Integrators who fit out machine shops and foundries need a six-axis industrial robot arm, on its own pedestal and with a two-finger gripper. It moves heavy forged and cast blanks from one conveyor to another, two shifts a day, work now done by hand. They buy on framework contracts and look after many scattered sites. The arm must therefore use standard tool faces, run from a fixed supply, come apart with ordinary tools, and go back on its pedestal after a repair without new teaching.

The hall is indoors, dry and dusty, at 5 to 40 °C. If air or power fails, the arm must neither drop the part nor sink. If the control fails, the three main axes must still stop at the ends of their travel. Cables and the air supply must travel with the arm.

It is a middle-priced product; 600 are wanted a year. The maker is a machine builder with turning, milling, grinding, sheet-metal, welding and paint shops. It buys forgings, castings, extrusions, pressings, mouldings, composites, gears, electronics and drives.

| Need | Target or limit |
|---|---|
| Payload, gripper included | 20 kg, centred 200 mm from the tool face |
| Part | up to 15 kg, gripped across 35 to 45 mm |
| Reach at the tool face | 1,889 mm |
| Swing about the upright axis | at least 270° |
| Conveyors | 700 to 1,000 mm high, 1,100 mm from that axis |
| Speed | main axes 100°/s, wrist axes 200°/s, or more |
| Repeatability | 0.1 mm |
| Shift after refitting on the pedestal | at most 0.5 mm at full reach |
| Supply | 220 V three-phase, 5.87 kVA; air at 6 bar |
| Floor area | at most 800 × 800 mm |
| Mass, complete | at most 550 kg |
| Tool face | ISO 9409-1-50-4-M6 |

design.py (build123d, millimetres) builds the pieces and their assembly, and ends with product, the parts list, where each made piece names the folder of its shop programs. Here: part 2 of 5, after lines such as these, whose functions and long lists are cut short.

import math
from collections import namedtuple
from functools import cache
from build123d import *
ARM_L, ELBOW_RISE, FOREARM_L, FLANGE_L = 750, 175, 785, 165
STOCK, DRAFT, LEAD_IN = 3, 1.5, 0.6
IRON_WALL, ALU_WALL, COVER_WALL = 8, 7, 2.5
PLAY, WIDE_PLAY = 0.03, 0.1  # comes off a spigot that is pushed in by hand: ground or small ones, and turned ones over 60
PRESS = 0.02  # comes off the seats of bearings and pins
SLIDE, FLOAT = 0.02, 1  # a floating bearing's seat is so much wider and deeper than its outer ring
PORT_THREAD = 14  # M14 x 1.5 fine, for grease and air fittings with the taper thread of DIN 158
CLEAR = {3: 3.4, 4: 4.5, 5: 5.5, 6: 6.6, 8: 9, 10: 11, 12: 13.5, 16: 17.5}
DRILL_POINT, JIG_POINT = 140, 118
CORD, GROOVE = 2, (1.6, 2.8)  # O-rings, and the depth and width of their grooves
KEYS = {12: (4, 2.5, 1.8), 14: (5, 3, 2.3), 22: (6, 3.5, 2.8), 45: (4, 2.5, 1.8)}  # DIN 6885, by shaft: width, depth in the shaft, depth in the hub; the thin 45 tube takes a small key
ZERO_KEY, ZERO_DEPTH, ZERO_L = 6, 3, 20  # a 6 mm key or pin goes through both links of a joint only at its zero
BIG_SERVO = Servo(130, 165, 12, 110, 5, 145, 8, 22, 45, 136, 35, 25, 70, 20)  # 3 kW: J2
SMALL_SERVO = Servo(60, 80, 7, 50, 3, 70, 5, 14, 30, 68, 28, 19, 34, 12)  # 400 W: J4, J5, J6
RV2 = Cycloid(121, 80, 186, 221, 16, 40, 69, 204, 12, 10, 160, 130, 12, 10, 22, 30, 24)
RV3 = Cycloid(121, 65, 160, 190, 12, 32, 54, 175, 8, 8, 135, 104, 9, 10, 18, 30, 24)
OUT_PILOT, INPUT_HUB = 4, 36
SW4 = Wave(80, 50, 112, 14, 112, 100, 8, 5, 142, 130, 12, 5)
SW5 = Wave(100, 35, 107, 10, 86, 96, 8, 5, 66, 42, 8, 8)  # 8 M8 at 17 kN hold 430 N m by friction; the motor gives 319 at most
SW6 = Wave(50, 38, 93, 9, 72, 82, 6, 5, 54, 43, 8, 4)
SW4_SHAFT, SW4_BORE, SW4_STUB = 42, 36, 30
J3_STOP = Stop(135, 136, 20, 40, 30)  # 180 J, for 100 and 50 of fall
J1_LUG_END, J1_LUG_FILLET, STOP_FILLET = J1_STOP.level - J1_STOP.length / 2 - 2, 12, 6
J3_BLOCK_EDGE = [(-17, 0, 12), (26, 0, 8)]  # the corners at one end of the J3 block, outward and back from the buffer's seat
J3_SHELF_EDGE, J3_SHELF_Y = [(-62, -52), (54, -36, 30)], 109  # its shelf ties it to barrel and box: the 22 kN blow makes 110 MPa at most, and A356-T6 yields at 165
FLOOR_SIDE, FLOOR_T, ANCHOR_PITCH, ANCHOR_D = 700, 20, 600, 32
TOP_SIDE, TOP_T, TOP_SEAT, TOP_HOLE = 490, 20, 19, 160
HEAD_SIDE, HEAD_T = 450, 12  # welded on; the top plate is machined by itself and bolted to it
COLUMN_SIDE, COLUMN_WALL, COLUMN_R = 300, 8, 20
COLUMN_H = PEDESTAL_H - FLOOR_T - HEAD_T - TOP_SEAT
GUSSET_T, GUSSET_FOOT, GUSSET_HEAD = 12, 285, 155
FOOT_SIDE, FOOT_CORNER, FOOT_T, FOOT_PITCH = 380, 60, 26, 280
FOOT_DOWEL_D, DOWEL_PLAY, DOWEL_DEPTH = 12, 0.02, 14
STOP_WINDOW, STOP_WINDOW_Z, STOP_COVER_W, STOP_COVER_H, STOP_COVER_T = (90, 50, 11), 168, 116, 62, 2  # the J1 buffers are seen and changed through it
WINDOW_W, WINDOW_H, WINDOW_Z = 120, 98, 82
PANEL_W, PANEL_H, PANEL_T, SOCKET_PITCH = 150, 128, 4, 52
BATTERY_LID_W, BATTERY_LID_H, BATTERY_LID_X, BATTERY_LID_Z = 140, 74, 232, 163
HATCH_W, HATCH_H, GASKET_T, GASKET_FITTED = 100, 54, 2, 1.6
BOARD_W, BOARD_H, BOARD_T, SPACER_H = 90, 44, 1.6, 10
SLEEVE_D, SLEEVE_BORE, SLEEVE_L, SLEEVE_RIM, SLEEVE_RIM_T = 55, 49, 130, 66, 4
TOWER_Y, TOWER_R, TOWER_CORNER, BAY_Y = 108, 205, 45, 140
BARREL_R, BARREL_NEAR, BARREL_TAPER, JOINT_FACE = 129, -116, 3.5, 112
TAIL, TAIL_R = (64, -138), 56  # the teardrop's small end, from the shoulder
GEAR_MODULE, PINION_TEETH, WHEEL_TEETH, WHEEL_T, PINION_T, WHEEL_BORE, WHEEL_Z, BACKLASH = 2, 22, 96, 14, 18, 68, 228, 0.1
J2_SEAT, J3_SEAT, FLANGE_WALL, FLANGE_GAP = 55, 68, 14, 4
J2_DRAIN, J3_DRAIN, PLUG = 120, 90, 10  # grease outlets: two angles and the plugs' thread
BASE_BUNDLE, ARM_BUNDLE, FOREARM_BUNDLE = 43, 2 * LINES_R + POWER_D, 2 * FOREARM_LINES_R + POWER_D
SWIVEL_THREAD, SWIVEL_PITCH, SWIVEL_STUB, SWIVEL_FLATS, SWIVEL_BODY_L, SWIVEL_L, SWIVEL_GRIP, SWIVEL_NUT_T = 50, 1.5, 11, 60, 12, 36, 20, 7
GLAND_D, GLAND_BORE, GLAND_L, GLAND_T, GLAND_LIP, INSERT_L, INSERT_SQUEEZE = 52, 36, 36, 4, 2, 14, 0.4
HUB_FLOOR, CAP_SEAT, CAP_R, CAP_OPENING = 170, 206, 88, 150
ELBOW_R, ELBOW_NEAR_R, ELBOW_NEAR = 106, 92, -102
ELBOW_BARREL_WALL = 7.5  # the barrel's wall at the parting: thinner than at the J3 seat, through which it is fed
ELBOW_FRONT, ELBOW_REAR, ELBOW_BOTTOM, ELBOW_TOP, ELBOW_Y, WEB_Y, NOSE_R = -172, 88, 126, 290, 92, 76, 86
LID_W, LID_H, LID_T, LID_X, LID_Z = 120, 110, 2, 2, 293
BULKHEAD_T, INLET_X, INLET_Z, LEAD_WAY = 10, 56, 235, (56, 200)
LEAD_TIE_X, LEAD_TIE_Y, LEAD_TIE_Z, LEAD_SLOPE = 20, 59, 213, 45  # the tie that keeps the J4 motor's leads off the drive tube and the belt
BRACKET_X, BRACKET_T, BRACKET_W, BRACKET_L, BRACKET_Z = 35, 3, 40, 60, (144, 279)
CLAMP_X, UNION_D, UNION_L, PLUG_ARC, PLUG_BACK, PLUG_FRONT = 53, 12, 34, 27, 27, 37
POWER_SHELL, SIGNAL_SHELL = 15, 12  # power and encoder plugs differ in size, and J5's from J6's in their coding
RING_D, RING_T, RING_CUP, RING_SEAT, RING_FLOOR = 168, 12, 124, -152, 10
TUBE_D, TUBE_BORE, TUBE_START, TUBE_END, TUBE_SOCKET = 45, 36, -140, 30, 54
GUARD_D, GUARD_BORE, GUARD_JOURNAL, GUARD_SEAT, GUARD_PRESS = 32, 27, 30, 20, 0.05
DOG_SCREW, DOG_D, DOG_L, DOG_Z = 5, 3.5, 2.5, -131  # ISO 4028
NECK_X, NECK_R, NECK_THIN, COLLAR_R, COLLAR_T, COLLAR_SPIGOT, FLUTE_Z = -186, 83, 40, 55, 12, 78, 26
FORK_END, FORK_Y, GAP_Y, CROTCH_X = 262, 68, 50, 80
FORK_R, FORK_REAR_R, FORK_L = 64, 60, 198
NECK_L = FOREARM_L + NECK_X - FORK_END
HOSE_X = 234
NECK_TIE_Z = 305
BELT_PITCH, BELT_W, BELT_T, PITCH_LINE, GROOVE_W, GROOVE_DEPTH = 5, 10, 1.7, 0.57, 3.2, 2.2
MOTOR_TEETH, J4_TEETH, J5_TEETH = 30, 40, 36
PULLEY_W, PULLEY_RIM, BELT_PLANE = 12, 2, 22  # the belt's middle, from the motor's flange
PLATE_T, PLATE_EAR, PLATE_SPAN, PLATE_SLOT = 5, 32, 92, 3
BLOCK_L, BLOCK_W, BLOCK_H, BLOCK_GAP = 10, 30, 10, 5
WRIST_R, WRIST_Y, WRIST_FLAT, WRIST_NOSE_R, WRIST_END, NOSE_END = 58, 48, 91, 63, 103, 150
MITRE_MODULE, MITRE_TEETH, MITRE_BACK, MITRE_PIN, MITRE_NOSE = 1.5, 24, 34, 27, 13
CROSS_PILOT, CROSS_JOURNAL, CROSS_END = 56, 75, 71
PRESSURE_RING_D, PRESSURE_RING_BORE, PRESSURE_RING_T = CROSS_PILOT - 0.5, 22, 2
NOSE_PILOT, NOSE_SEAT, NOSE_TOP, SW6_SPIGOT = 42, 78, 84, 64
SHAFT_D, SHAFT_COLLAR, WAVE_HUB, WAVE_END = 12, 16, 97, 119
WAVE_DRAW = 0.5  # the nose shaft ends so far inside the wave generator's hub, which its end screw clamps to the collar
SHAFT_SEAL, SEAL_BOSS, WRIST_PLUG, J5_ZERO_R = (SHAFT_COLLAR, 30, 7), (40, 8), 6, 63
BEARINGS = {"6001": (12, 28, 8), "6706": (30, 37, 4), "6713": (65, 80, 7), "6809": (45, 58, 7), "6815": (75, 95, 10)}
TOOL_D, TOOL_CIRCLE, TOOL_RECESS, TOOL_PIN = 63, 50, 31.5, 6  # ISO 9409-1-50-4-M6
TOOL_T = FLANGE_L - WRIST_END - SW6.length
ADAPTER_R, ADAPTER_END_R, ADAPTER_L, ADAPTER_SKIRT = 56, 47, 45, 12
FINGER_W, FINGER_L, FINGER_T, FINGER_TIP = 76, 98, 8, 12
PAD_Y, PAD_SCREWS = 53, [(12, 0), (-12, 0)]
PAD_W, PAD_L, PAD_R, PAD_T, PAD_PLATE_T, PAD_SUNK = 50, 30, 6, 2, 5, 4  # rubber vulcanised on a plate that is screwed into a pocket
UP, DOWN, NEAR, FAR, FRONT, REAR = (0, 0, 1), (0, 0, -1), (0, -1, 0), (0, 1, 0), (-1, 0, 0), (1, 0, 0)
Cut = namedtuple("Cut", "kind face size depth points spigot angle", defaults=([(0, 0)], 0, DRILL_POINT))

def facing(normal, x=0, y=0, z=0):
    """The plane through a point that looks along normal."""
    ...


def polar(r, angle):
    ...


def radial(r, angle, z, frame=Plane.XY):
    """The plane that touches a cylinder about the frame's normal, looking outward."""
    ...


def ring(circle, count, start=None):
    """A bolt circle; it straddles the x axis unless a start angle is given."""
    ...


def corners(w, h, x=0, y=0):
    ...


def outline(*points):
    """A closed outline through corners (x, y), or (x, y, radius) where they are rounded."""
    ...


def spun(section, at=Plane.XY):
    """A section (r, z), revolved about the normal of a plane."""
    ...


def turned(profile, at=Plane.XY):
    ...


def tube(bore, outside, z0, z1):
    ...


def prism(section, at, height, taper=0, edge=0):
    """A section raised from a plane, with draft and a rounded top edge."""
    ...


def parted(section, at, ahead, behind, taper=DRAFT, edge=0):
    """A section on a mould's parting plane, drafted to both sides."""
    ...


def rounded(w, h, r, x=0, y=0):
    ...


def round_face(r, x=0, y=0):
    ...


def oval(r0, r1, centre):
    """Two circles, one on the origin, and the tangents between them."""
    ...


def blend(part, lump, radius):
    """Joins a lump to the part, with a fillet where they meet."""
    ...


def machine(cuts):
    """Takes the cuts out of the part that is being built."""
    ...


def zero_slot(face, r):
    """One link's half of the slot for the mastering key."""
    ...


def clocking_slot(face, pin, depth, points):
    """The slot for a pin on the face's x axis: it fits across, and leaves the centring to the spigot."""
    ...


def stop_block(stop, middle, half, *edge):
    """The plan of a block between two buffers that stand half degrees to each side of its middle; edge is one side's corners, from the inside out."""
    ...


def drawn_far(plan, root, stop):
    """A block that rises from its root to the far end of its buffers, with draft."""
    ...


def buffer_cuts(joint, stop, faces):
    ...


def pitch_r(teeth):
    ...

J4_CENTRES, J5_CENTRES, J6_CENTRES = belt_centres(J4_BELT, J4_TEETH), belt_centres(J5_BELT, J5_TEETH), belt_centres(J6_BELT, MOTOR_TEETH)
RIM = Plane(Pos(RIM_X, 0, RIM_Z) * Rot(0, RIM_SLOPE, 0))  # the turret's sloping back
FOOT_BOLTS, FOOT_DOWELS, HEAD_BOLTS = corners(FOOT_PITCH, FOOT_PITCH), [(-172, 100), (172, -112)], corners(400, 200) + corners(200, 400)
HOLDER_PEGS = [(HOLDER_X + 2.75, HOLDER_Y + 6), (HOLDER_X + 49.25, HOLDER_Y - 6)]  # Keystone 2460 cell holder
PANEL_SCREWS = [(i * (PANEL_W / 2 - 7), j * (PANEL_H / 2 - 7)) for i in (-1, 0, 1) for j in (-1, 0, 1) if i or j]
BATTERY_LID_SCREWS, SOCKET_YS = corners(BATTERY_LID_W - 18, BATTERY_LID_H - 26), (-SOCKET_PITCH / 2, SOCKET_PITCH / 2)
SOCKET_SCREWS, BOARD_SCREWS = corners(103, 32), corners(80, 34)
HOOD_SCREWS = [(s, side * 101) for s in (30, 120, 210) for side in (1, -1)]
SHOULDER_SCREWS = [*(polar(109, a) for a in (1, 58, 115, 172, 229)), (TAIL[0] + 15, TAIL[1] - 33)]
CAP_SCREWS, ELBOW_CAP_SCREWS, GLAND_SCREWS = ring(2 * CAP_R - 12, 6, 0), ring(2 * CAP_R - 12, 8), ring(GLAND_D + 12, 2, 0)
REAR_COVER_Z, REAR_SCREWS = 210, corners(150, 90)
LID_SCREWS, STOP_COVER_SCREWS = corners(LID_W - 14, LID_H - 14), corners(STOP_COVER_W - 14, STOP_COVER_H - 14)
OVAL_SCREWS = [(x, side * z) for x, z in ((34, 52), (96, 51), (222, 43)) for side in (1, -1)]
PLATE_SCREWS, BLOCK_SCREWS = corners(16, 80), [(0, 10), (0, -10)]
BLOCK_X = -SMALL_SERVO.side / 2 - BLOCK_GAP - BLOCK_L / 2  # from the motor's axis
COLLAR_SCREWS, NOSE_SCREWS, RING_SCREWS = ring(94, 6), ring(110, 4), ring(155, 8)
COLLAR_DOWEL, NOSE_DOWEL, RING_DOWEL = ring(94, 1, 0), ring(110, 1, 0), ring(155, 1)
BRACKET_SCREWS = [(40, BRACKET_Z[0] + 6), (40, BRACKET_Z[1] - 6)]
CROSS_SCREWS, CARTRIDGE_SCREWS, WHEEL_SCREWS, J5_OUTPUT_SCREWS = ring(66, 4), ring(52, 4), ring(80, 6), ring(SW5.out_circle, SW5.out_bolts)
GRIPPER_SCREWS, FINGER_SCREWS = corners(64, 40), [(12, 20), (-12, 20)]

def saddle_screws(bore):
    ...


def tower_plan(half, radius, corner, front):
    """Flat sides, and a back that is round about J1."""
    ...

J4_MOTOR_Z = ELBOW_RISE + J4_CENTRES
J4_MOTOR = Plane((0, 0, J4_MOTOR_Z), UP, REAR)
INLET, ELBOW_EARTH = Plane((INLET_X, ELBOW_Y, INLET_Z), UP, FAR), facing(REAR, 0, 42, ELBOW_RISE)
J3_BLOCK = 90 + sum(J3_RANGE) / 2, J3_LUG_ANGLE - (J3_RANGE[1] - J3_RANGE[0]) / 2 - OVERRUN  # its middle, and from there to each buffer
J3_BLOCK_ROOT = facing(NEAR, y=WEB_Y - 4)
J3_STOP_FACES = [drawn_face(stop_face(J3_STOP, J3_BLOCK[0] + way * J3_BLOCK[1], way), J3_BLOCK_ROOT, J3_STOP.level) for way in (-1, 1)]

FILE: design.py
ELBOW_CUTS = {
    "J3 face": Cut("face", facing(FAR, y=JOINT_FACE), 2 * ELBOW_R + 4, STOCK + 1),
    "J3 seat": Cut("seat", facing(FAR, y=JOINT_FACE), RV3.flange + 1, JOINT_FACE - J3_SEAT),
    "J3 bolts": Cut("tap", facing(FAR, y=J3_SEAT), RV3.screw, 18, ring(RV3.circle, RV3.bolts)),
    "J3 zero slot": zero_slot(facing(FAR, y=JOINT_FACE), RV3.flange / 2 + 7),
    **buffer_cuts("J3", J3_STOP, J3_STOP_FACES),
    "inlet": Cut("pocket", INLET, GLAND_BORE, ALU_WALL + 1),
    "gland screws": Cut("tap through", INLET, 4, ALU_WALL + 1, GLAND_SCREWS),
    "J3 drain": Cut("drill", radial(ELBOW_R, J3_DRAIN, FLANGE_WALL, facing(FAR, y=J3_SEAT)), PLUG + 2, 14, angle=JIG_POINT),
    "cap face": Cut("face", facing(NEAR, y=ELBOW_NEAR), 2 * ELBOW_NEAR_R + 10, STOCK + 1),
    "motor way": Cut("pocket", facing(NEAR, y=ELBOW_NEAR), (135, 135, 27), 16),  # the J3 motor comes out under the cap
    "cap screws": Cut("tap", facing(NEAR, y=ELBOW_NEAR), 4, 9, ELBOW_CAP_SCREWS),
    "J4 face": Cut("face", facing(FRONT, ELBOW_FRONT, 0, ELBOW_RISE), 2 * NOSE_R + 10, 7),
    "J4 seat": Cut("seat", facing(FRONT, ELBOW_FRONT, 0, ELBOW_RISE), RING_CUP, 34),
    "J4 ring screws": Cut("tap", facing(FRONT, ELBOW_FRONT, 0, ELBOW_RISE), 5, 12, RING_SCREWS),
    "J4 ring dowel": Cut("ream", facing(FRONT, ELBOW_FRONT, 0, ELBOW_RISE), 5 - PRESS, 8, RING_DOWEL),
    "rear face": Cut("face", facing(REAR, ELBOW_REAR, 0, REAR_COVER_Z), (2 * ELBOW_Y + 56, 180, 26), 7),
    "rear screws": Cut("tap through", facing(REAR, ELBOW_REAR, 0, REAR_COVER_Z), 4, ALU_WALL + 1, REAR_SCREWS),
    "bulkhead": Cut("face", facing(REAR, 0, 0, REAR_COVER_Z), (100, 138, 10), STOCK),
    "bearing seat": Cut("seat", facing(REAR, z=ELBOW_RISE), BEARINGS["6809"][1] - PRESS, BEARINGS["6809"][2]),
    "tube way": Cut("pocket", facing(REAR, z=ELBOW_RISE), 54, BULKHEAD_T + 1),
    "motor plate screws": Cut("tap through", J4_MOTOR, 4, BULKHEAD_T, PLATE_SCREWS),
    "bracket screws": Cut("tap through", facing(REAR), 4, BULKHEAD_T, BRACKET_SCREWS),
    "earth pad": Cut("face", facing(REAR, 0, 50, ELBOW_RISE - 5), (32, 24, 11), STOCK),
    "earth screw": Cut("tap through", ELBOW_EARTH, 5, BULKHEAD_T),
    "lid screws": Cut("tap through", facing(UP, LID_X, 0, LID_Z), 4, 13, LID_SCREWS),
    "tie": Cut("tap through", facing(FAR, LEAD_TIE_X, ELBOW_Y, LEAD_TIE_Z), 6, ALU_WALL + 1),
}


def j3_stop():
    # The block behind both J3 buffers, on its shelf
    with BuildPart() as part:
        add(prism(stop_block(J3_STOP, *J3_BLOCK, *J3_SHELF_EDGE), J3_BLOCK_ROOT, J3_SHELF_Y - J3_BLOCK_ROOT.origin.Y, DRAFT, 4).mirror(J3_BLOCK_ROOT))
        blend(part, drawn_far(stop_block(J3_STOP, *J3_BLOCK, *J3_BLOCK_EDGE), J3_BLOCK_ROOT, J3_STOP), STOP_FILLET)
    return part.part


@cache
def elbow_outside():
    with BuildPart() as part:
        add(parted(outline((-158, ELBOW_BOTTOM, 24), (140, ELBOW_BOTTOM, 24), (140, ELBOW_TOP + 1, 24), (-72, ELBOW_TOP + 1, 120), (-158, 266, 24)), Plane.XZ, ELBOW_Y, ELBOW_Y, 1.2, 16))
        blend(part, parted(outline((-78, -24, 20), (70, -24, 20), (84, 170, 20), (-152, 170, 20), (-152, 100, 60)), Plane.XZ, WEB_Y, WEB_Y, 1.2, 16), 4)
        add(prism(round_face(NOSE_R), facing(FRONT, -125, 0, ELBOW_RISE), 70))
        add(parted(rounded(ELBOW_REAR - ELBOW_FRONT + 11, 700, 0, (ELBOW_REAR + ELBOW_FRONT) / 2), Plane.XZ, 120, 120), mode=Mode.INTERSECT)
        barrel = outline((0, ELBOW_NEAR - STOCK), (ELBOW_NEAR_R, ELBOW_NEAR - STOCK), (ELBOW_R, -1, 20), (ELBOW_R - 2.5, JOINT_FACE + STOCK), (0, JOINT_FACE + STOCK))
        blend(part, spun(barrel, Plane((0, 0, 0), DOWN, FAR)), 6)
        blend(part, j3_stop(), 2)
        add(parted(rounded(LID_W + 6, 14, 2, LID_X, LID_Z - 3), Plane.XZ, LID_H / 2 + 2, LID_H / 2 + 2, 1.2))
        split(bisect_by=facing(DOWN, z=LID_Z))
    return part.part


@cache
def elbow_room():
    inside, roof, floor, back = ELBOW_Y - ALU_WALL, ELBOW_TOP - ALU_WALL, ELBOW_BOTTOM + ALU_WALL + 2, ELBOW_REAR - ALU_WALL - 1
    with BuildPart() as part:
        add(parted(outline((-149, floor, 16), (back, floor, 8), (back, roof, 8), (-71, roof, 110), (-149, 259, 16)), Plane.XZ, inside, inside, 0, 6))
        add(prism(rounded(200, 170, 0, 0, floor + 83), facing(REAR, -BULKHEAD_T), BULKHEAD_T + 2), mode=Mode.SUBTRACT)
        add(parted(outline((-84, 0, 12), (64, 0, 12), (73, floor - 4, 12), (-143, floor - 4, 12), (-143, 102, 20)), Plane.XZ, WEB_Y - ALU_WALL, WEB_Y - ALU_WALL, 0, 9))
        for x, w in ((-76, 110), (38, 60)):
            add(prism(rounded(w, 116, 10, x), Plane.XY.offset(floor - 20), 30))
        add(prism(round_face(ELBOW_R - 2), facing(FAR, y=J3_SEAT - 11), 60), mode=Mode.SUBTRACT)
        add(spun(outline((0, ELBOW_NEAR - 10), (73, ELBOW_NEAR - 10), (73, ELBOW_NEAR + 14), (87, ELBOW_NEAR + 14, 5), (ELBOW_R - ELBOW_BARREL_WALL, 0), (97, J3_SEAT - 11, 4), (0, J3_SEAT - 11)), facing(FAR)))
        boss = prism(Pos(RV3.circle / 2, 0) * oval(8.5, 9, (11, 0)), Plane.XY.offset(-5), 20, 0, 3)
        add([facing(NEAR, y=J3_SEAT - 11).location * Rot(0, 0, 360 * (k + 0.5) / RV3.bolts) * boss for k in range(RV3.bolts)], mode=Mode.SUBTRACT)
        add(prism(rounded(135, 135, 22), facing(FAR), J3_SEAT + 10))
        add(prism(round_face(76), facing(FAR, y=J3_SEAT - 6), 20))
        add(prism(round_face((RV3.flange + 1) / 2 - STOCK), facing(FAR, y=J3_SEAT + STOCK), JOINT_FACE - J3_SEAT + 7))
        add(prism(round_face(RING_CUP / 2 - STOCK), facing(FRONT, -125, 0, ELBOW_RISE), 60))
        add(prism(rounded(134, 142, 10, 0, REAR_COVER_Z), facing(REAR, back - 10), 35))
        add(prism(rounded(66, 84, 6, 0, J4_MOTOR_Z + 8), facing(REAR, -20), 30))
        add(prism(round_face(23, 0, ELBOW_RISE), facing(REAR, -20), 30))
        add([prism(Pos(side * LEAD_WAY[0], LEAD_WAY[1]) * oval(14, 8, (-side * 28, 22)), facing(REAR, -20), 30) for side in (1, -1)])  # open to the window, so the J4 motor goes in with its leads on
        add(prism(rounded(LID_W - 28, LID_H - 28, 10, LID_X), Plane.XY.offset(roof - 2), 25))
    return part.part


def make_elbow_housing():
    with BuildPart() as part:
        add(elbow_outside())
        add(elbow_room(), mode=Mode.SUBTRACT)
        machine(ELBOW_CUTS)
    return part.part


NECK_SEAT = SW4.length + NECK_X - RING_SEAT
COLLAR_RELIEF_R, COLLAR_RELIEF_W, FLUTE_W, FLUTE_L, FLUTE_FLOOR = 41.5, 9, 15, 52, 59.5
NECK_CUTS = {
    "rear face": Cut("face", facing(DOWN), 2 * NECK_R + 10, 7),
    "reducer seat": Cut("seat", facing(DOWN), SW4.output, NECK_SEAT),
    "guard seat": Cut("seat", facing(DOWN, z=NECK_SEAT), GUARD_JOURNAL, GUARD_SEAT),
    "cable way": Cut("pocket", facing(DOWN, z=NECK_SEAT + GUARD_SEAT), GUARD_BORE, 7),
    "bolts": Cut("drill", facing(DOWN, z=NECK_SEAT), CLEAR[SW4.out_screw], FLUTE_Z - NECK_SEAT + 1, ring(SW4.out_circle, SW4.out_bolts)),
    "collar face": Cut("face", facing(UP, z=NECK_L), 2 * COLLAR_R + 10, 10, spigot=COLLAR_SPIGOT - WIDE_PLAY),
    "collar bolts": Cut("drill", facing(UP, z=NECK_L), CLEAR[6], COLLAR_T + 1, COLLAR_SCREWS),
    "collar dowel": clocking_slot(facing(UP, z=NECK_L), 5, 9, COLLAR_DOWEL),
    "zero slot": zero_slot(facing(DOWN), NECK_R + 1),
    "tie": Cut("tap through", radial(NECK_THIN + 1, 0, NECK_TIE_Z), 6, ALU_WALL + 1),
}


def flute(angle):
    """The room for one screw's head, milled from the side."""
    return Cut("pocket", radial(NECK_R, angle, FLUTE_Z + FLUTE_L / 2), (FLUTE_L, FLUTE_W, 3.2), NECK_R - FLUTE_FLOOR)


@cache
def neck_outside():
    start, collar, end = -STOCK - 2, NECK_L - COLLAR_T - STOCK, NECK_L + OUT_PILOT + STOCK + 1
    with BuildPart() as part:
        add(spun(outline((0, start - 1), (NECK_R, start - 1), (NECK_R, 22, 8), (48, 96, 190), (41.5, 190, 1200), (NECK_THIN, collar - 3, 3), (COLLAR_R, collar + 1), (COLLAR_R, end + 1), (0, end + 1))))
        add(parted(rounded(200, end - start, 0, 0, (start + end) / 2), Plane.XZ, 90, 90), mode=Mode.INTERSECT)
    return part.part


@cache
def neck_room():
    wall, top, core = NECK_SEAT + 14, NECK_SEAT + GUARD_SEAT + 5, GUARD_JOURNAL / 2 - STOCK
    boss = (core, NECK_SEAT - STOCK), (core, top, 4), (22, top, 3), (24, wall, 4)
    return spun(outline((0, -12), (SW4.output / 2 - STOCK, -12), (SW4.output / 2 - STOCK, NECK_SEAT - STOCK, 3), *boss, (52, wall, 6), (52, 62, 30), (40, 100, 150), (34.5, 190), (NECK_THIN - ALU_WALL, NECK_L + 15), (0, NECK_L + 15)))


def make_neck():
    with BuildPart() as part:
        add(neck_outside())
        add(neck_room(), mode=Mode.SUBTRACT)
        add(tube(2 * COLLAR_RELIEF_R, 2 * NECK_R, NECK_L - COLLAR_T - COLLAR_RELIEF_W, NECK_L - COLLAR_T), mode=Mode.SUBTRACT)
        machine({k: flute(360 * (k + 0.5) / SW4.out_bolts) for k in range(SW4.out_bolts)})
        machine(NECK_CUTS)
    return part.part


def cheek_cuts(side, normal, centres):
    face, motor = facing(normal, y=normal[1] * FORK_Y), facing(normal, centres, normal[1] * FORK_Y)
    return {
        f"{side} face": Cut("face", face, (FORK_L + 2 * FORK_R + 6, 2 * FORK_R + 6, FORK_R), 5, [(FORK_L / 2, 0)]),
        f"{side} cover screws": Cut("tap", face, 4, 7, OVAL_SCREWS),
        f"{side} plate screws": Cut("tap through", motor, 4, 12, PLATE_SCREWS),
        f"{side} block screws": Cut("tap", motor, 4, 8, [(BLOCK_X, y) for _, y in BLOCK_SCREWS]),
    }


FORK_CUTS = cheek_cuts("near", NEAR, J5_CENTRES) | cheek_cuts("far", FAR, J6_CENTRES) | {
    "reducer seat": Cut("seat", facing(NEAR, y=-FORK_Y), SW5.body, FORK_Y - GAP_Y + 1),
    "reducer screws": Cut("tap", facing(NEAR, y=-FORK_Y), SW5.screw, 12, ring(SW5.circle, SW5.bolts)),
    "bearing seat": Cut("seat", facing(FAR, y=FORK_Y), BEARINGS["6815"][1] + SLIDE, BEARINGS["6815"][2] + FLOAT),
    "bearing shoulder": Cut("pocket", facing(FAR, y=FORK_Y - BEARINGS["6815"][2] - FLOAT), 90, 8),
    "zero notch": zero_slot(facing(FAR, y=FORK_Y), ZERO_KEY / 2 + 0.5 - J5_ZERO_R - ZERO_L / 2)._replace(depth=FORK_Y - GAP_Y + 0.5),
    "neck face": Cut("face", facing(REAR, FORK_END), 2 * COLLAR_R + 10, 6),
    "neck seat": Cut("seat", facing(REAR, FORK_END), COLLAR_SPIGOT, OUT_PILOT + 1),
    "neck screws": Cut("tap", facing(REAR, FORK_END), 6, 15, COLLAR_SCREWS),
    "neck dowel": Cut("ream", facing(REAR, FORK_END), 5 - PRESS, 8, COLLAR_DOWEL),
    "hose way": Cut("tap through", facing(UP, HOSE_X, 0, COLLAR_R), PORT_THREAD, 25),
}


@cache
def fork_outside():
    with BuildPart() as gap:
        add(prism(rounded(300, 2 * GAP_Y, 0, -25), Plane.XY, 80, -1.2))
        mirror(about=Plane.XY)
        add(prism(outline((CROTCH_X, 0), (CROTCH_X + 2, -62, 52), (200, -75), (200, 75), (CROTCH_X + 2, 62, 52)), facing(NEAR, y=80), 160), mode=Mode.SUBTRACT)
    with BuildPart() as part:
        add(Rot(-1.2, 0, 0) * parted(oval(FORK_R + 1, FORK_REAR_R + 1, (FORK_L, 0)), facing(NEAR, y=10), FORK_Y + 14, 10, 2, 8))
        for plane in (Plane.XY, Plane.XZ):
            split(bisect_by=plane)
        for plane in (Plane.XY, Plane.XZ):
            mirror(about=plane)
        add(turned([(0, FORK_L), (COLLAR_R, FORK_L), (COLLAR_R, FORK_END + STOCK), (0, FORK_END + STOCK + 2)], facing(REAR)))
        add(gap.part, mode=Mode.SUBTRACT)
    return part.part


@cache
def fork_room():
    start, end, half = CROTCH_X + ALU_WALL + 1, FORK_L + FORK_REAR_R - ALU_WALL - 7, FORK_REAR_R - ALU_WALL
    with BuildPart() as part:
        add(parted(outline((start, -half, 40), (end, -half, 52), (end, half, 52), (start, half, 40)), Plane.XZ, FORK_Y - 12, FORK_Y - 12, 0, 5))
        for side, motor, plugs in ((NEAR, J5_CENTRES, J6_CENTRES - 4), (FAR, J6_CENTRES, J5_CENTRES + 4)):
            add(prism(rounded(66, 66, 6, motor), facing(side), 80))
            add(prism(rounded(44, 66, 10, plugs), facing(side), 80))
        add(prism(round_face(NECK_THIN - ALU_WALL + 1), facing(REAR, 229), 45))
    return part.part


def make_fork():
    with BuildPart() as part:
        add(fork_outside())
        add(fork_room(), mode=Mode.SUBTRACT)
        machine(FORK_CUTS)
    return part.part


J5_OUTPUT, J5_WALL = SW5.length - FORK_Y, 6
WRIST_CUTS = {
    "near face": Cut("face", facing(NEAR, y=-WRIST_Y), (180, 2 * WRIST_FLAT, 26), 11),
    "reducer room": Cut("pocket", facing(NEAR, y=-WRIST_Y), SW5.body + 3, WRIST_Y + J5_OUTPUT - 3),
    "reducer seat": Cut("seat", facing(NEAR, y=J5_OUTPUT - 3), SW5.output, 3),
    "reducer bolts": Cut("drill", facing(NEAR, y=J5_OUTPUT), CLEAR[SW5.out_screw], J5_WALL + 1, J5_OUTPUT_SCREWS),
    "far face": Cut("face", facing(FAR, y=WRIST_Y), (180, 2 * WRIST_FLAT, 26), 11),
    "cross bore": Cut("seat", facing(FAR, y=WRIST_Y), CROSS_PILOT, WRIST_Y - J5_OUTPUT - J5_WALL),
    "cross screws": Cut("tap", facing(FAR, y=WRIST_Y), 4, 9, CROSS_SCREWS),
    "zero hole": Cut("ream", facing(FAR, 0, WRIST_Y, -J5_ZERO_R), ZERO_KEY, 10),
    "nose face": Cut("face", facing(DOWN, z=-WRIST_END), 2 * WRIST_NOSE_R + 10, 6),
    "J6 seat": Cut("seat", facing(DOWN, z=-WRIST_END), SW6_SPIGOT, WRIST_END - NOSE_SEAT),
    "nose bore": Cut("seat", facing(DOWN, z=-NOSE_SEAT), NOSE_PILOT, NOSE_SEAT - 15),
    "cartridge screws": Cut("tap", facing(DOWN, z=-NOSE_SEAT), 4, 12, CARTRIDGE_SCREWS),
    "J6 screws": Cut("tap", facing(DOWN, z=-WRIST_END), SW6.screw, 13, ring(SW6.circle, SW6.bolts)),
    "nose screws": Cut("tap", facing(DOWN, z=-WRIST_END), 4, 8, NOSE_SCREWS),
    "nose dowel": Cut("ream", facing(DOWN, z=-WRIST_END), 5 - PRESS, 8, NOSE_DOWEL),
    **{f"grease {port}": Cut("tap through", facing(way, way[0] * WRIST_R, 5), WRIST_PLUG, ALU_WALL + 2) for port, way in (("inlet", FRONT), ("outlet", REAR))},
}


@cache
def wrist_outside():
    with BuildPart() as part:
        add(prism(round_face(WRIST_R), facing(NEAR, y=60), 120))
        add(spun(outline((0, -WRIST_END - 6), (WRIST_NOSE_R, -WRIST_END - 6), (WRIST_NOSE_R, -96, 20), (WRIST_R + 2, -78, 60), (WRIST_R - 1, -5), (0, -5))))
        flank = [(WRIST_Y + 4, 80), (WRIST_Y + 4, 2 - WRIST_FLAT, 4), (WRIST_Y + 24, -WRIST_END), (WRIST_Y + 24, -WRIST_END - STOCK - 1)]
        add(parted(outline(*flank, *[(-y, *rest) for y, *rest in reversed(flank)]), Plane.YZ, 70, 70, 1.2), mode=Mode.INTERSECT)
    return part.part

@cache
def wrist_room():
    with BuildPart() as part:
        add(prism(round_face(CROSS_PILOT / 2 - STOCK), facing(FAR, y=J5_OUTPUT + J5_WALL + STOCK), 82))
        add(parted(round_face(WRIST_R - ALU_WALL - 1), facing(FAR, y=5), 27, 27, 0, 6))  # grease room round the mitre gears
        add(prism(round_face(SW5.body / 2 - 1), facing(FAR, y=-WRIST_Y - 10), WRIST_Y + J5_OUTPUT + 4, 0, 3))
        add(tube(0, NOSE_PILOT - 2 * STOCK, -WRIST_END, 0))
        add(tube(0, SW6_SPIGOT - 2 * STOCK, -WRIST_END - 12, -NOSE_SEAT - STOCK))
    return part.part


def make_wrist_body():
    with BuildPart() as part:
        add(wrist_outside())
        add(wrist_room(), mode=Mode.SUBTRACT)
        machine(WRIST_CUTS)
    return part.part


# ================================================================ Moulded covers: each is its form, less the same form one wall smaller

Cover = namedtuple("Cover", "plan height edge screws hole", defaults=(0,))
COVER_DRAFT, SCALLOP_R = 3, 5
SHOULDER_COVER = Cover(lambda t: oval(BARREL_R - 14 - t, TAIL_R - 14 - t, TAIL), 34, 24, SHOULDER_SCREWS)
ELBOW_CAP = Cover(lambda t: round_face(CAP_R - t), 32, 22, ELBOW_CAP_SCREWS)
ARM_CAP = Cover(lambda t: round_face(CAP_R - t), 20, 14, CAP_SCREWS, SWIVEL_THREAD + 0.4)
REAR_COVER = Cover(lambda t: rounded(162 - 2 * t, 152 - 2 * t, 20 - t), 28, 14, REAR_SCREWS)
OVAL_COVER = Cover(lambda t: oval(FORK_R - 6 - t, FORK_REAR_R - 5 - t, (FORK_L, 0)), 35, 14, OVAL_SCREWS)


def cover_form(cover, inset=0):
    """A dished cover standing on its rim, with a scallop for each screw."""
    rim = cover.plan(0).outer_wire()
    with BuildPart() as part:
        add(prism(cover.plan(inset), Plane.XY, cover.height - inset, COVER_DRAFT, cover.edge - inset))
        for x, y in cover.screws:
            out = (rim.closest_points((x, y, 0))[0] - Vector(x, y)).normalized() * 20
            add(prism(oval(SCALLOP_R + inset, SCALLOP_R + inset + 4, (out.X, out.Y)), Plane((x, y, COVER_WALL - inset)), cover.height, -2), mode=Mode.SUBTRACT)
    return part.part


def cover_holes(cover):
    holes = [Pos(x, y) * tube(0, CLEAR[4], 0, COVER_WALL) for x, y in cover.screws]
    return holes + ([tube(0, cover.hole, cover.height - COVER_WALL, cover.height)] if cover.hole else [])


def moulded(cover):
    with BuildPart() as part:
        add(cover_form(cover))
        add(cover_form(cover, COVER_WALL), mode=Mode.SUBTRACT)
        add(cover_holes(cover), mode=Mode.SUBTRACT)
    return part.part


def make_shoulder_cover():
    return moulded(SHOULDER_COVER)


def make_elbow_cap():
    return moulded(ELBOW_CAP)


def make_arm_cap():
    return moulded(ARM_CAP)


def make_rear_cover():
    return moulded(REAR_COVER)


def make_oval_cover():
    return moulded(OVAL_COVER)


HOOD_WALL, HOOD_Y, HOOD_EDGE, HOOD_LIP = 3, 98, 28, 226


def hood_form(inset=0):
    """The hood over the J1 motor, standing on its sloping rim."""
    roof = outline((-120, 405), (-120, 280), (240, 280), (240, 416), (135, 507, 260), (18, 551, 50))
    with BuildSketch() as side:
        add(roof)
        if inset:
            offset(amount=-inset)
    with BuildPart() as part:
        add(prism(tower_plan(HOOD_Y - inset, TOWER_R - 1 - inset, TOWER_CORNER - inset, -100), Plane.XY.offset(290), 300, DRAFT))
        add(prism(side.sketch.face(), facing(NEAR, y=150), 300), mode=Mode.INTERSECT)
        fillet(part.edges().filter_by(lambda e: e.bounding_box().min.Z > 410 and (abs(e.center().Y) > 50 or e.center().X > 185)), HOOD_EDGE - inset)
        split(bisect_by=RIM)
    return RIM.location.inverse() * part.part


def hood_outside():
    with BuildPart() as part:
        add(hood_form())
        add(prism(rounded(HOOD_LIP, 2 * TOWER_Y - 2, 6, HOOD_LIP / 2 - 2), Plane.XY, HOOD_WALL, 2))
    return part.part


def hood_holes():
    return [Pos(x, y) * tube(0, CLEAR[4], 0, HOOD_WALL) for x, y in HOOD_SCREWS]


def make_hood():
    with BuildPart() as part:
        add(hood_outside())
        add(hood_form(HOOD_WALL), mode=Mode.SUBTRACT)
        add(hood_holes(), mode=Mode.SUBTRACT)
    return part.part


# ================================================================ Plates and sections


def plate(section, thickness, cuts=None):
    with BuildPart() as part:
        with BuildSketch():
            add(section)
        extrude(amount=thickness)
        machine(cuts or {})
    return part.part


def pierced(section, d, points):
    with BuildSketch() as sketch:
        add(section)
        with Locations(*points):
            Circle(d / 2, mode=Mode.SUBTRACT)
    return sketch.sketch.face()


def floor_plate_blank():
    return pierced(rounded(FLOOR_SIDE, FLOOR_SIDE, 20), ANCHOR_D, ring(ANCHOR_PITCH, 8))


def make_floor_plate():
    return plate(floor_plate_blank(), FLOOR_T)


def head_plate_blank():
    return pierced(pierced(rounded(HEAD_SIDE, HEAD_SIDE, 10), TOP_HOLE, [(0, 0)]), CLEAR[12], HEAD_BOLTS)


def make_head_plate():
    return plate(head_plate_blank(), HEAD_T)


TOP_PLATE_CUTS = {
    "clamping holes": Cut("drill", facing(UP, z=TOP_T), CLEAR[6], TOP_T + 1, corners(300, TOP_SIDE - 40)),
    "seat": Cut("pocket", facing(UP, z=TOP_T), (TOP_SIDE + 30, FOOT_SIDE + 44, 12), TOP_T - TOP_SEAT),
    "foot bolts": Cut("tap through", facing(UP, z=TOP_SEAT), 16, TOP_SEAT, FOOT_BOLTS),
    "head bolts": Cut("tap through", facing(UP, z=TOP_SEAT), 12, TOP_SEAT, HEAD_BOLTS),
    "dowels": Cut("ream", facing(UP, z=TOP_SEAT), FOOT_DOWEL_D - PRESS, TOP_SEAT, FOOT_DOWELS),
}


def top_plate_blank():
    return pierced(rounded(TOP_SIDE, TOP_SIDE, 10), TOP_HOLE, [(0, 0)])


def make_top_plate():
    return plate(top_plate_blank(), TOP_T, TOP_PLATE_CUTS)


def make_column():
    with BuildPart() as part:
        with BuildSketch():
            RectangleRounded(COLUMN_SIDE, COLUMN_SIDE, COLUMN_R)
            offset(amount=-COLUMN_WALL, mode=Mode.SUBTRACT)
        extrude(amount=COLUMN_H)
    return part.part


def gusset_blank():
    return outline((0, 0), (GUSSET_FOOT, 0), (GUSSET_HEAD, COLUMN_H), (0, COLUMN_H))


def make_gusset():
    return plate(gusset_blank(), GUSSET_T)


SOCKET_W, SOCKET_H, SOCKET_DEPTH, SPACER_D = 84, 34, 22, 4.2
PANEL_CUTS = {"socket screws": Cut("tap through", facing(UP, z=PANEL_T), 4, PANEL_T, [(x, y + row) for row in SOCKET_YS for x, y in SOCKET_SCREWS])}
BATTERY_LID_CUTS = {"spacers": Cut("drill", facing(UP, z=PANEL_T), SPACER_D, PANEL_T + 1, BOARD_SCREWS)}
Gasket = namedtuple("Gasket", "outside opening screws")
PANEL_GASKET = Gasket((PANEL_W, PANEL_H, 4), (WINDOW_W, WINDOW_H, 10), PANEL_SCREWS)
LID_GASKET = Gasket((BATTERY_LID_W, BATTERY_LID_H, 4), (HATCH_W, HATCH_H, 11), BATTERY_LID_SCREWS)


def lid_over(gasket):
    return pierced(rounded(*gasket.outside), CLEAR[4], gasket.screws)


def flat_gasket(gasket):
    return plate(lid_over(gasket) - rounded(*gasket.opening), GASKET_T)


def make_panel_gasket():
    return flat_gasket(PANEL_GASKET)


def make_lid_gasket():
    return flat_gasket(LID_GASKET)


def connector_plate_blank():
    with BuildSketch() as sketch:
        add(lid_over(PANEL_GASKET))
        with Locations(*[(0, y) for y in SOCKET_YS]):
            RectangleRounded(SOCKET_W + 2, SOCKET_H + 1, 2, mode=Mode.SUBTRACT)  # cut-outs for size 16B housings
    return sketch.sketch.face()


def make_connector_plate():
    return plate(connector_plate_blank(), PANEL_T, PANEL_CUTS)


def battery_lid_blank():
    return lid_over(LID_GASKET)


def make_battery_lid():
    """It carries the battery board, so the cell is changed without moving the harness."""
    return plate(battery_lid_blank(), PANEL_T, BATTERY_LID_CUTS)


def make_battery_board():
    return plate(pierced(pierced(rounded(BOARD_W, BOARD_H, 0), 3.2, BOARD_SCREWS), 2.65, HOLDER_PEGS), BOARD_T)


def elbow_lid_blank():
    return pierced(rounded(LID_W, LID_H, 5), CLEAR[4], LID_SCREWS)


def make_elbow_lid():
    return plate(elbow_lid_blank(), LID_T)


def stop_cover_blank():
    return pierced(rounded(STOP_COVER_W, STOP_COVER_H, 5), CLEAR[4], STOP_COVER_SCREWS)


def make_stop_cover():
    return plate(stop_cover_blank(), STOP_COVER_T)


def pressure_ring_blank():
    return pierced(pierced(round_face(PRESSURE_RING_D / 2), PRESSURE_RING_BORE, [(0, 0)]), CLEAR[SW5.out_screw], J5_OUTPUT_SCREWS)


def make_pressure_ring():
    """It spreads the heads of the J5 output screws over the wrist's cast wall."""
    return plate(pressure_ring_blank(), PRESSURE_RING_T)


MOTOR_PLATE_CUTS = {"motor screws": Cut("tap through", facing(UP, z=PLATE_T), SMALL_SERVO.screw, PLATE_T, ring(SMALL_SERVO.circle, 4))}


def motor_plate_blank():
    with BuildSketch() as sketch:
        RectangleRounded(SMALL_SERVO.side, SMALL_SERVO.side + 2, 5)
        RectangleRounded(PLATE_EAR, PLATE_SPAN, 5)
        Circle(SMALL_SERVO.pilot / 2 + 0.2, mode=Mode.SUBTRACT)
        with Locations(*PLATE_SCREWS):
            SlotCenterToCenter(PLATE_SLOT, CLEAR[4], mode=Mode.SUBTRACT)
    return sketch.sketch.face()


def make_motor_plate():
    return plate(motor_plate_blank(), PLATE_T, MOTOR_PLATE_CUTS)


JACK_Z = 4.2
BLOCK_CUTS = {
    "screws": Cut("drill", facing(UP, z=BLOCK_H), CLEAR[4], BLOCK_H + 1, BLOCK_SCREWS),
    "tension screw": Cut("tap through", facing(FRONT, -BLOCK_L / 2, 0, JACK_Z), 4, BLOCK_L),
}


def make_tension_block():
    return plate(rounded(BLOCK_L, BLOCK_W, 0), BLOCK_H, BLOCK_CUTS)


# The plug bracket stands in the elbow's frame: its web shields the J4 belt, its flange carries the forearm's plugs and their clamp
BRACKET_Y = FOREARM_BUNDLE / 2
BRACKET_FACE, BRACKET_CLAMP = facing(NEAR, INLET_X, BRACKET_Y, INLET_Z), Plane((CLAMP_X, BRACKET_Y, ELBOW_RISE), UP, NEAR)
PLUG_POINTS = [polar(PLUG_ARC, angle) for angle in (-85, -35, 15, 65)]  # J6 signal, J5 power, J5 signal, J6 power
BRACKET_CUTS = {"saddle screws": Cut("tap through", BRACKET_CLAMP, 4, BRACKET_T, saddle_screws(FOREARM_BUNDLE))}
BRACKET_HOLES = {
    "signal plugs": Cut("pocket", BRACKET_FACE, SIGNAL_SHELL + 0.3, BRACKET_T, PLUG_POINTS[::2]),
    "power plugs": Cut("pocket", BRACKET_FACE, POWER_SHELL + 0.3, BRACKET_T, PLUG_POINTS[1::2]),
    "union": Cut("pocket", BRACKET_FACE, UNION_D + 0.3, BRACKET_T),
    "screws": Cut("pocket", facing(REAR, BRACKET_X + BRACKET_T), CLEAR[4], BRACKET_T, BRACKET_SCREWS),
}


def make_plug_bracket():
    t = BRACKET_T
    with BuildPart() as part:
        with BuildSketch(Plane((BRACKET_X, BRACKET_Y, BRACKET_Z[0]))):
            add(outline((0, 0, 2 * t), (BRACKET_L, 0), (BRACKET_L, t), (t, t, t), (t, BRACKET_W), (0, BRACKET_W)))
        extrude(amount=BRACKET_Z[1] - BRACKET_Z[0])
        machine(BRACKET_HOLES | BRACKET_CUTS)
    return part.part


FINGER_CUTS = {
    "pad pocket": Cut("pocket", facing(DOWN, 0, PAD_Y), (PAD_W + 0.2, PAD_L + 0.2, PAD_R), PAD_SUNK),  # its lower wall bears the part's weight
    "pad screws": Cut("drill", facing(DOWN, 0, PAD_Y, PAD_SUNK), CLEAR[4], FINGER_T - PAD_SUNK + 0.5, PAD_SCREWS),
}
PAD_THREADS = Cut("tap through", facing(UP, z=PAD_PLATE_T), 4, PAD_PLATE_T, PAD_SCREWS)


def finger_blank():
    side = [(FINGER_W / 2, 0, 3), (FINGER_W / 2, FINGER_L - 38, 10), (FINGER_TIP / 2, FINGER_L, 4)]
    return pierced(outline(*side, *[(-x, y, r) for x, y, r in reversed(side)]), CLEAR[8], FINGER_SCREWS)


def make_finger():
    return plate(finger_blank(), FINGER_T, FINGER_CUTS)


def make_pad_plate():
    return plate(rounded(PAD_W, PAD_L, PAD_R), PAD_PLATE_T, {"screws": PAD_THREADS})


def make_grip_pad():
    return plate(rounded(PAD_W, PAD_L, PAD_R), PAD_T)


# ================================================================ Turned pieces: a profile of corners (r, z, chamfer), then holes


def turned_piece(profile, cuts):
    with BuildPart() as part:
        add(turned(profile))
        machine(cuts)
    return part.part


def spigot_r(d):
    return (d - (WIDE_PLAY if d > 60 else PLAY)) / 2


def keyway(shaft, z0, z1):
    """The slot in a hub, on the +x side."""
    width, _, depth = KEYS[shaft]
    reach = shaft / 2 + depth
    return prism(rounded(reach, width, 0, reach / 2), Plane.XY.offset(z0), z1 - z0)


def keyseat(shaft, z, length):
    width, depth, _ = KEYS[shaft]
    return Cut("pocket", facing(REAR, shaft / 2, 0, z), (width, length, width / 2 - 0.1), depth)


SLEEVE_REBATE = SLEEVE_RIM / 2 - GROOVE[1]  # its O-ring seals the rim and presses it against the carrier
SLEEVE_PROFILE = [
    (SLEEVE_BORE / 2, 0, 1), (SLEEVE_REBATE, 0, 0.3), (SLEEVE_REBATE, GROOVE[0]), (spigot_r(SLEEVE_RIM), GROOVE[0], 0.3), (spigot_r(SLEEVE_RIM), SLEEVE_RIM_T),
    (SLEEVE_D / 2, SLEEVE_RIM_T), (SLEEVE_D / 2, SLEEVE_L, 1), (SLEEVE_BORE / 2, SLEEVE_L, 1),
]


def make_cable_sleeve():
    return turned(SLEEVE_PROFILE)


def involute_flank(module, teeth, backlash):
    """Radius and half tooth angle at five places from the foot of the involute to the tip."""
    pitch = module * teeth / 2
    base = pitch * math.cos(math.radians(20))
    foot = max(base, pitch - 1.25 * module)
    unwound = lambda r: math.tan(math.acos(base / r)) - math.acos(base / r)
    half = (math.pi * module / 2 - backlash) / (2 * pitch) + unwound(pitch)
    return [(r, math.degrees(half - unwound(r))) for r in (foot + (pitch + module - foot) * k / 4 for k in range(5))]


def tooth_gaps(teeth):
    root, flank, half = GEAR_MODULE * (teeth / 2 - 1.25), involute_flank(GEAR_MODULE, teeth, BACKLASH), 180 / teeth
    with BuildSketch() as gap:
        with BuildLine():
            a, b = ([polar(r, half + side * (half - angle)) for r, angle in flank] for side in (-1, 1))
            ThreePointArc(*a[::2])
            ThreePointArc(*b[::2])
            Polyline(a[-1], polar(flank[-1][0] + 2, half), b[-1])
            Polyline(a[0], *([polar(root, flank[0][1] + 1), polar(root, 2 * half - flank[0][1] - 1)] if flank[0][0] > root else []), b[0])
        make_face()
    return [Rot(0, 0, 2 * half * k) * gap.sketch.face() for k in range(teeth)]


PINION_R, WHEEL_R, PINION_Z, PINION_HUB = GEAR_MODULE * (PINION_TEETH / 2 + 1), GEAR_MODULE * (WHEEL_TEETH / 2 + 1), BIG_SERVO.shaft_l - PINION_T, 36
PINION_PROFILE = [(BIG_SERVO.shaft / 2, 6, LEAD_IN), (PINION_HUB / 2, 6, 0.5), (PINION_HUB / 2, PINION_Z), (PINION_R, PINION_Z, 0.5), (PINION_R, BIG_SERVO.shaft_l, 1), (BIG_SERVO.shaft / 2, BIG_SERVO.shaft_l, 0.5)]
WHEEL_PROFILE = [(WHEEL_BORE / 2, 0, LEAD_IN), (WHEEL_R, 0, 1), (WHEEL_R, WHEEL_T, 1), (WHEEL_BORE / 2, WHEEL_T, LEAD_IN)]
WHEEL_CUTS = {"screws": Cut("drill", facing(UP, z=WHEEL_T), CLEAR[5], WHEEL_T + 0.5, WHEEL_SCREWS)}


def make_pinion():
    with BuildPart() as part:
        add(turned(PINION_PROFILE))
        with BuildSketch(Plane.XY.offset(PINION_Z)):
            add(tooth_gaps(PINION_TEETH))
        extrude(amount=PINION_T, mode=Mode.SUBTRACT)
        add(keyway(BIG_SERVO.shaft, 0, BIG_SERVO.shaft_l), mode=Mode.SUBTRACT)
    return part.part


def make_centre_gear():
    with BuildPart() as part:
        add(turned_piece(WHEEL_PROFILE, WHEEL_CUTS))
        with BuildSketch():
            add(tooth_gaps(WHEEL_TEETH))
        extrude(amount=WHEEL_T, mode=Mode.SUBTRACT)
    return part.part


INPUT_SEAL = (INPUT_HUB, 52, 7)


def motor_flange_profile(rv):
    outside, length, pilot, seal = spigot_r(rv.flange + 1), FLANGE_WALL + FLANGE_GAP + rv.z0, BIG_SERVO.pilot / 2, INPUT_SEAL[1] / 2
    recess, lip = BIG_SERVO.pilot_h + 0.5, FLANGE_WALL - INPUT_SEAL[2]
    return [(pilot, 0, LEAD_IN), (outside, 0, 1), (outside, length, 0.5), (rv.spigot / 2, length, 1), (rv.spigot / 2, FLANGE_WALL), (seal, FLANGE_WALL, LEAD_IN), (seal, lip), (seal - 4, lip), (seal - 4, recess), (pilot, recess)]


def motor_flange_cuts(rv):
    outside = spigot_r(rv.flange + 1)
    return {
        "drain": Cut("tap", radial(outside, J2_DRAIN if rv is RV2 else J3_DRAIN, FLANGE_WALL), PLUG, (rv.flange - rv.spigot) / 2, angle=JIG_POINT),
        "case bolts": Cut("drill", facing(DOWN), CLEAR[rv.screw], FLANGE_WALL + FLANGE_GAP + rv.z0 + 0.5, ring(rv.circle, rv.bolts)),
        "motor screws": Cut("tap through", facing(DOWN), BIG_SERVO.screw, FLANGE_WALL, ring(BIG_SERVO.circle, 4)),
    }


def make_j2_motor_flange():
    return turned_piece(motor_flange_profile(RV2), motor_flange_cuts(RV2))


def make_j3_motor_flange():
    return turned_piece(motor_flange_profile(RV3), motor_flange_cuts(RV3))


RING_DEPTH = ELBOW_FRONT - RING_SEAT  # z = 0 on the housing's face
RING_BACK = RING_DEPTH - RING_FLOOR
J4_RING_PROFILE = [(30, RING_BACK, 0.5), (spigot_r(RING_CUP), RING_BACK, 1), (spigot_r(RING_CUP), 0), (RING_D / 2, 0, 0.5), (RING_D / 2, RING_T, 0.5), (SW4.flange / 2, RING_T, 1), (SW4.flange / 2, RING_DEPTH), (30, RING_DEPTH)]
J4_RING_CUTS = {
    "heads": Cut("pocket", facing(UP, z=RING_T), 10, 5.5, RING_SCREWS),
    "screws": Cut("drill", facing(UP, z=RING_T), CLEAR[5], RING_T + 0.5, RING_SCREWS),
    "reducer screws": Cut("drill", facing(UP, z=RING_DEPTH), CLEAR[SW4.screw], RING_FLOOR + 0.5, ring(SW4.circle, SW4.bolts)),
    "dowel": clocking_slot(facing(UP, z=RING_T), 5, RING_T + 0.5, RING_DOWEL),
    "zero slot": zero_slot(facing(UP, z=RING_T), RING_D / 2),
}


def make_j4_ring():
    return turned_piece(J4_RING_PROFILE, J4_RING_CUTS)


TUBE_STOP, TUBE_SHOULDER = RING_SEAT + SW4_STUB, -BEARINGS["6809"][2]  # z = 0 on the bulkhead
TUBE_SEAT = TUBE_D - WIDE_PLAY  # the pulley's; the bearing slides over it to its own
GUARD_BEARING_Z, GUARD_BEARING_R = TUBE_END - BEARINGS["6706"][2], (BEARINGS["6706"][1] + SLIDE) / 2
DRIVE_TUBE_PROFILE = [
    (SW4_SHAFT / 2, TUBE_START, LEAD_IN), (TUBE_SOCKET / 2, TUBE_START, 0.5), (TUBE_SOCKET / 2, TUBE_STOP + 6), (24, TUBE_STOP + 12), (24, TUBE_SHOULDER),
    (TUBE_D / 2, TUBE_SHOULDER), (TUBE_D / 2, 0), (TUBE_SEAT / 2, 2), (TUBE_SEAT / 2, TUBE_END, LEAD_IN),
    (GUARD_BEARING_R, TUBE_END, 0.4), (GUARD_BEARING_R, GUARD_BEARING_Z), (TUBE_BORE / 2, GUARD_BEARING_Z), (TUBE_BORE / 2, TUBE_STOP), (SW4_SHAFT / 2, TUBE_STOP),
]
TUBE_KEY = TUBE_D, BELT_PLANE, 12
DOG_CUTS = {f"set screw {k + 1}": Cut("tap through", radial(TUBE_SOCKET / 2, 90 * k, DOG_Z), DOG_SCREW, 7) for k in range(2)}
DRIVE_TUBE_CUTS = DOG_CUTS | {"keyseat": keyseat(*TUBE_KEY)}


def make_drive_tube():
    return turned_piece(DRIVE_TUBE_PROFILE, DRIVE_TUBE_CUTS)


GUARD_FRONT, GUARD_REAR = NECK_X - NECK_SEAT - GUARD_SEAT, TUBE_END + 2
GUARD_SPIGOT_R, GUARD_JOURNAL_R = (GUARD_JOURNAL + GUARD_PRESS) / 2, (GUARD_JOURNAL - SLIDE) / 2
GUARD_PROFILE = [
    (GUARD_BORE / 2, GUARD_FRONT, 0.5), (GUARD_SPIGOT_R, GUARD_FRONT, 0.4), (GUARD_SPIGOT_R, GUARD_FRONT + GUARD_SEAT + 1), (GUARD_D / 2, GUARD_FRONT + GUARD_SEAT + 1),
    (GUARD_D / 2, GUARD_BEARING_Z - FLOAT), (GUARD_JOURNAL_R, GUARD_BEARING_Z - FLOAT), (GUARD_JOURNAL_R, GUARD_REAR, 0.5), (GUARD_BORE / 2, GUARD_REAR, 0.5),
]


def make_guard_tube():
    """It keeps the cables off the drive tube. Its front is pressed home in the neck, and its rear floats in a bearing in the drive tube."""
    return turned(GUARD_PROFILE)


Pulley = namedtuple("Pulley", "teeth bore hub")
MOTOR_PULLEY, J5_PULLEY, J4_PULLEY = Pulley(MOTOR_TEETH, 14, 0), Pulley(J5_TEETH, 14, 0), Pulley(J4_TEETH, TUBE_D, 16)
PULLEY_MID = PULLEY_RIM + PULLEY_W / 2


def tip_r(teeth):
    return pitch_r(teeth) - PITCH_LINE


def pulley_profile(p):
    tip, bore, top = tip_r(p.teeth), p.bore / 2, PULLEY_RIM + PULLEY_W
    end = [(bore + 1.5, top), (bore + 1.5, top + p.hub), (bore, top + p.hub, 0.4)] if p.hub else [(bore, top, 0.4)]  # the hub is a spacer, slit by the keyway
    return [(bore, 0, 0.4), (tip + 2.2, 0, 0.4), (tip + 2.2, PULLEY_RIM, 0.4), (tip, PULLEY_RIM), (tip, top, 0.4), *end]


def pulley_cuts(p):
    tip = tip_r(p.teeth)
    return {"set screw": Cut("tap through", facing(REAR, tip, 0, PULLEY_MID), 4, tip - p.bore / 2 + 1)}


def toothed_pulley(p):
    """A pulley with one rim; the two of a belt face opposite ways."""
    with BuildPart() as part:
        add(turned_piece(pulley_profile(p), pulley_cuts(p)))
        with BuildSketch(Plane.XY.offset(PULLEY_RIM + 0.5)):
            with PolarLocations(tip_r(p.teeth) - GROOVE_DEPTH + 3, p.teeth):
                SlotOverall(6, GROOVE_W)
        extrude(amount=PULLEY_W, mode=Mode.SUBTRACT)
        add(keyway(round(p.bore), 0, PULLEY_RIM + PULLEY_W + p.hub), mode=Mode.SUBTRACT)
    return part.part


def make_motor_pulley():
    return toothed_pulley(MOTOR_PULLEY)


def make_j4_pulley():
    return toothed_pulley(J4_PULLEY)


def make_j5_pulley():
    return toothed_pulley(J5_PULLEY)


def cartridge_bore(end):
    """A boss with the lip seal's seat, then two 6001 seats with a shoulder between them; z = 0 at the wrist's centre."""
    _, outside, width = BEARINGS["6001"]
    r, boss, seal, top = (outside - PRESS) / 2, SEAL_BOSS[0] / 2, SHAFT_SEAL[1] / 2, end + SEAL_BOSS[1]
    return [
        (boss, end), (boss, top, 0.5), (seal, top, LEAD_IN), (seal, top - SHAFT_SEAL[2]), (r, top - SHAFT_SEAL[2], 0.4),
        (r, end - width), (r - 1.5, end - width), (r - 1.5, MITRE_BACK + width), (r, MITRE_BACK + width), (r, MITRE_BACK, 0.4),
    ]


CROSS_CARTRIDGE_PROFILE = [
    (spigot_r(CROSS_PILOT), MITRE_BACK, LEAD_IN), (spigot_r(CROSS_PILOT), WRIST_Y), (CROSS_JOURNAL / 2, WRIST_Y, LEAD_IN), (CROSS_JOURNAL / 2, FORK_Y),
    (CROSS_JOURNAL / 2 + 2, FORK_Y), (CROSS_JOURNAL / 2 + 2, CROSS_END, 0.5), *cartridge_bore(CROSS_END),
]
CROSS_CARTRIDGE_CUTS = {"screws": Cut("drill", facing(UP, z=CROSS_END), CLEAR[4], CROSS_END - WRIST_Y + 0.5, CROSS_SCREWS)}
NOSE_CARTRIDGE_PROFILE = [(spigot_r(NOSE_PILOT), MITRE_BACK, LEAD_IN), (spigot_r(NOSE_PILOT), NOSE_SEAT), (SW6_SPIGOT / 2 - 1, NOSE_SEAT, 0.5), (SW6_SPIGOT / 2 - 1, NOSE_TOP, 0.5), *cartridge_bore(NOSE_TOP)]
NOSE_CARTRIDGE_CUTS = {"screws": Cut("drill", facing(UP, z=NOSE_TOP), CLEAR[4], NOSE_TOP - NOSE_SEAT + 0.5, CARTRIDGE_SCREWS)}


def make_cross_cartridge():
    return turned_piece(CROSS_CARTRIDGE_PROFILE, CROSS_CARTRIDGE_CUTS)


def make_nose_cartridge():
    return turned_piece(NOSE_CARTRIDGE_PROFILE, NOSE_CARTRIDGE_CUTS)


Shaft = namedtuple("Shaft", "collar seat end d key_l")
CROSS_SHAFT = Shaft(CROSS_END, FORK_Y + BELT_PLANE - PULLEY_W / 2, FORK_Y + BELT_PLANE + PULLEY_MID, MOTOR_PULLEY.bore, 10)
NOSE_SHAFT = Shaft(NOSE_TOP, WAVE_HUB, WAVE_END - WAVE_DRAW, SHAFT_D, 16)


def shaft_profile(s):
    r, collar, seat = SHAFT_D / 2, SHAFT_COLLAR / 2, spigot_r(s.d)
    return [(0, MITRE_NOSE), (r, MITRE_NOSE, LEAD_IN), (r, s.collar), (collar, s.collar), (collar, s.seat, 0.4), (seat, s.seat), (seat, s.end, LEAD_IN), (0, s.end)]


def shaft_cuts(s):
    return {"keyseat": keyseat(s.d, (s.seat + s.end) / 2, s.key_l), "pin": Cut("ream", facing(REAR, SHAFT_D / 2, 0, MITRE_PIN), 4 - PRESS, SHAFT_D + 0.5)}


def make_cross_shaft():
    return turned_piece(shaft_profile(CROSS_SHAFT), shaft_cuts(CROSS_SHAFT))


NOSE_END_CUTS = {"end screw": Cut("tap", facing(UP, z=NOSE_SHAFT.end), 4, 9, angle=JIG_POINT)}


def make_nose_shaft():
    return turned_piece(shaft_profile(NOSE_SHAFT), shaft_cuts(NOSE_SHAFT) | NOSE_END_CUTS)


TOOL_SEAL, NOSE_L = (TOOL_D, 80, 8), NOSE_END - WRIST_END
NOSE_RING_PROFILE = [
    (SW6.flange / 2, 0, LEAD_IN), (WRIST_NOSE_R, 0, 0.3), (WRIST_NOSE_R, NOSE_L, 2), (TOOL_SEAL[1] / 2, NOSE_L, LEAD_IN), (TOOL_SEAL[1] / 2, NOSE_L - TOOL_SEAL[2]),
    (SW6.body / 2 + 1, NOSE_L - TOOL_SEAL[2]), (SW6.body / 2 + 1, SW6.flange_t + 7), (SW6.flange / 2, SW6.flange_t + 7),
]

NOSE_RING_CUTS = {
    "heads": Cut("pocket", facing(UP, z=NOSE_L), 8, 18, NOSE_SCREWS),
    "screws": Cut("drill", facing(UP, z=NOSE_L - 18), CLEAR[4], NOSE_L - 17.5, NOSE_SCREWS),
    "zero slot": zero_slot(facing(UP, z=NOSE_L), ADAPTER_R),
    "dowel": clocking_slot(facing(DOWN), 5, 9, NOSE_DOWEL),
}


def make_nose_ring():
    return turned_piece(NOSE_RING_PROFILE, NOSE_RING_CUTS)


TOOL_SPIGOT = 30
TOOL_FLANGE_PROFILE = [(0, -3), (spigot_r(TOOL_SPIGOT), -3, 0.5), (spigot_r(TOOL_SPIGOT), 0), (TOOL_D / 2, 0, 0.5), (TOOL_D / 2, TOOL_T, 1), (0, TOOL_T)]
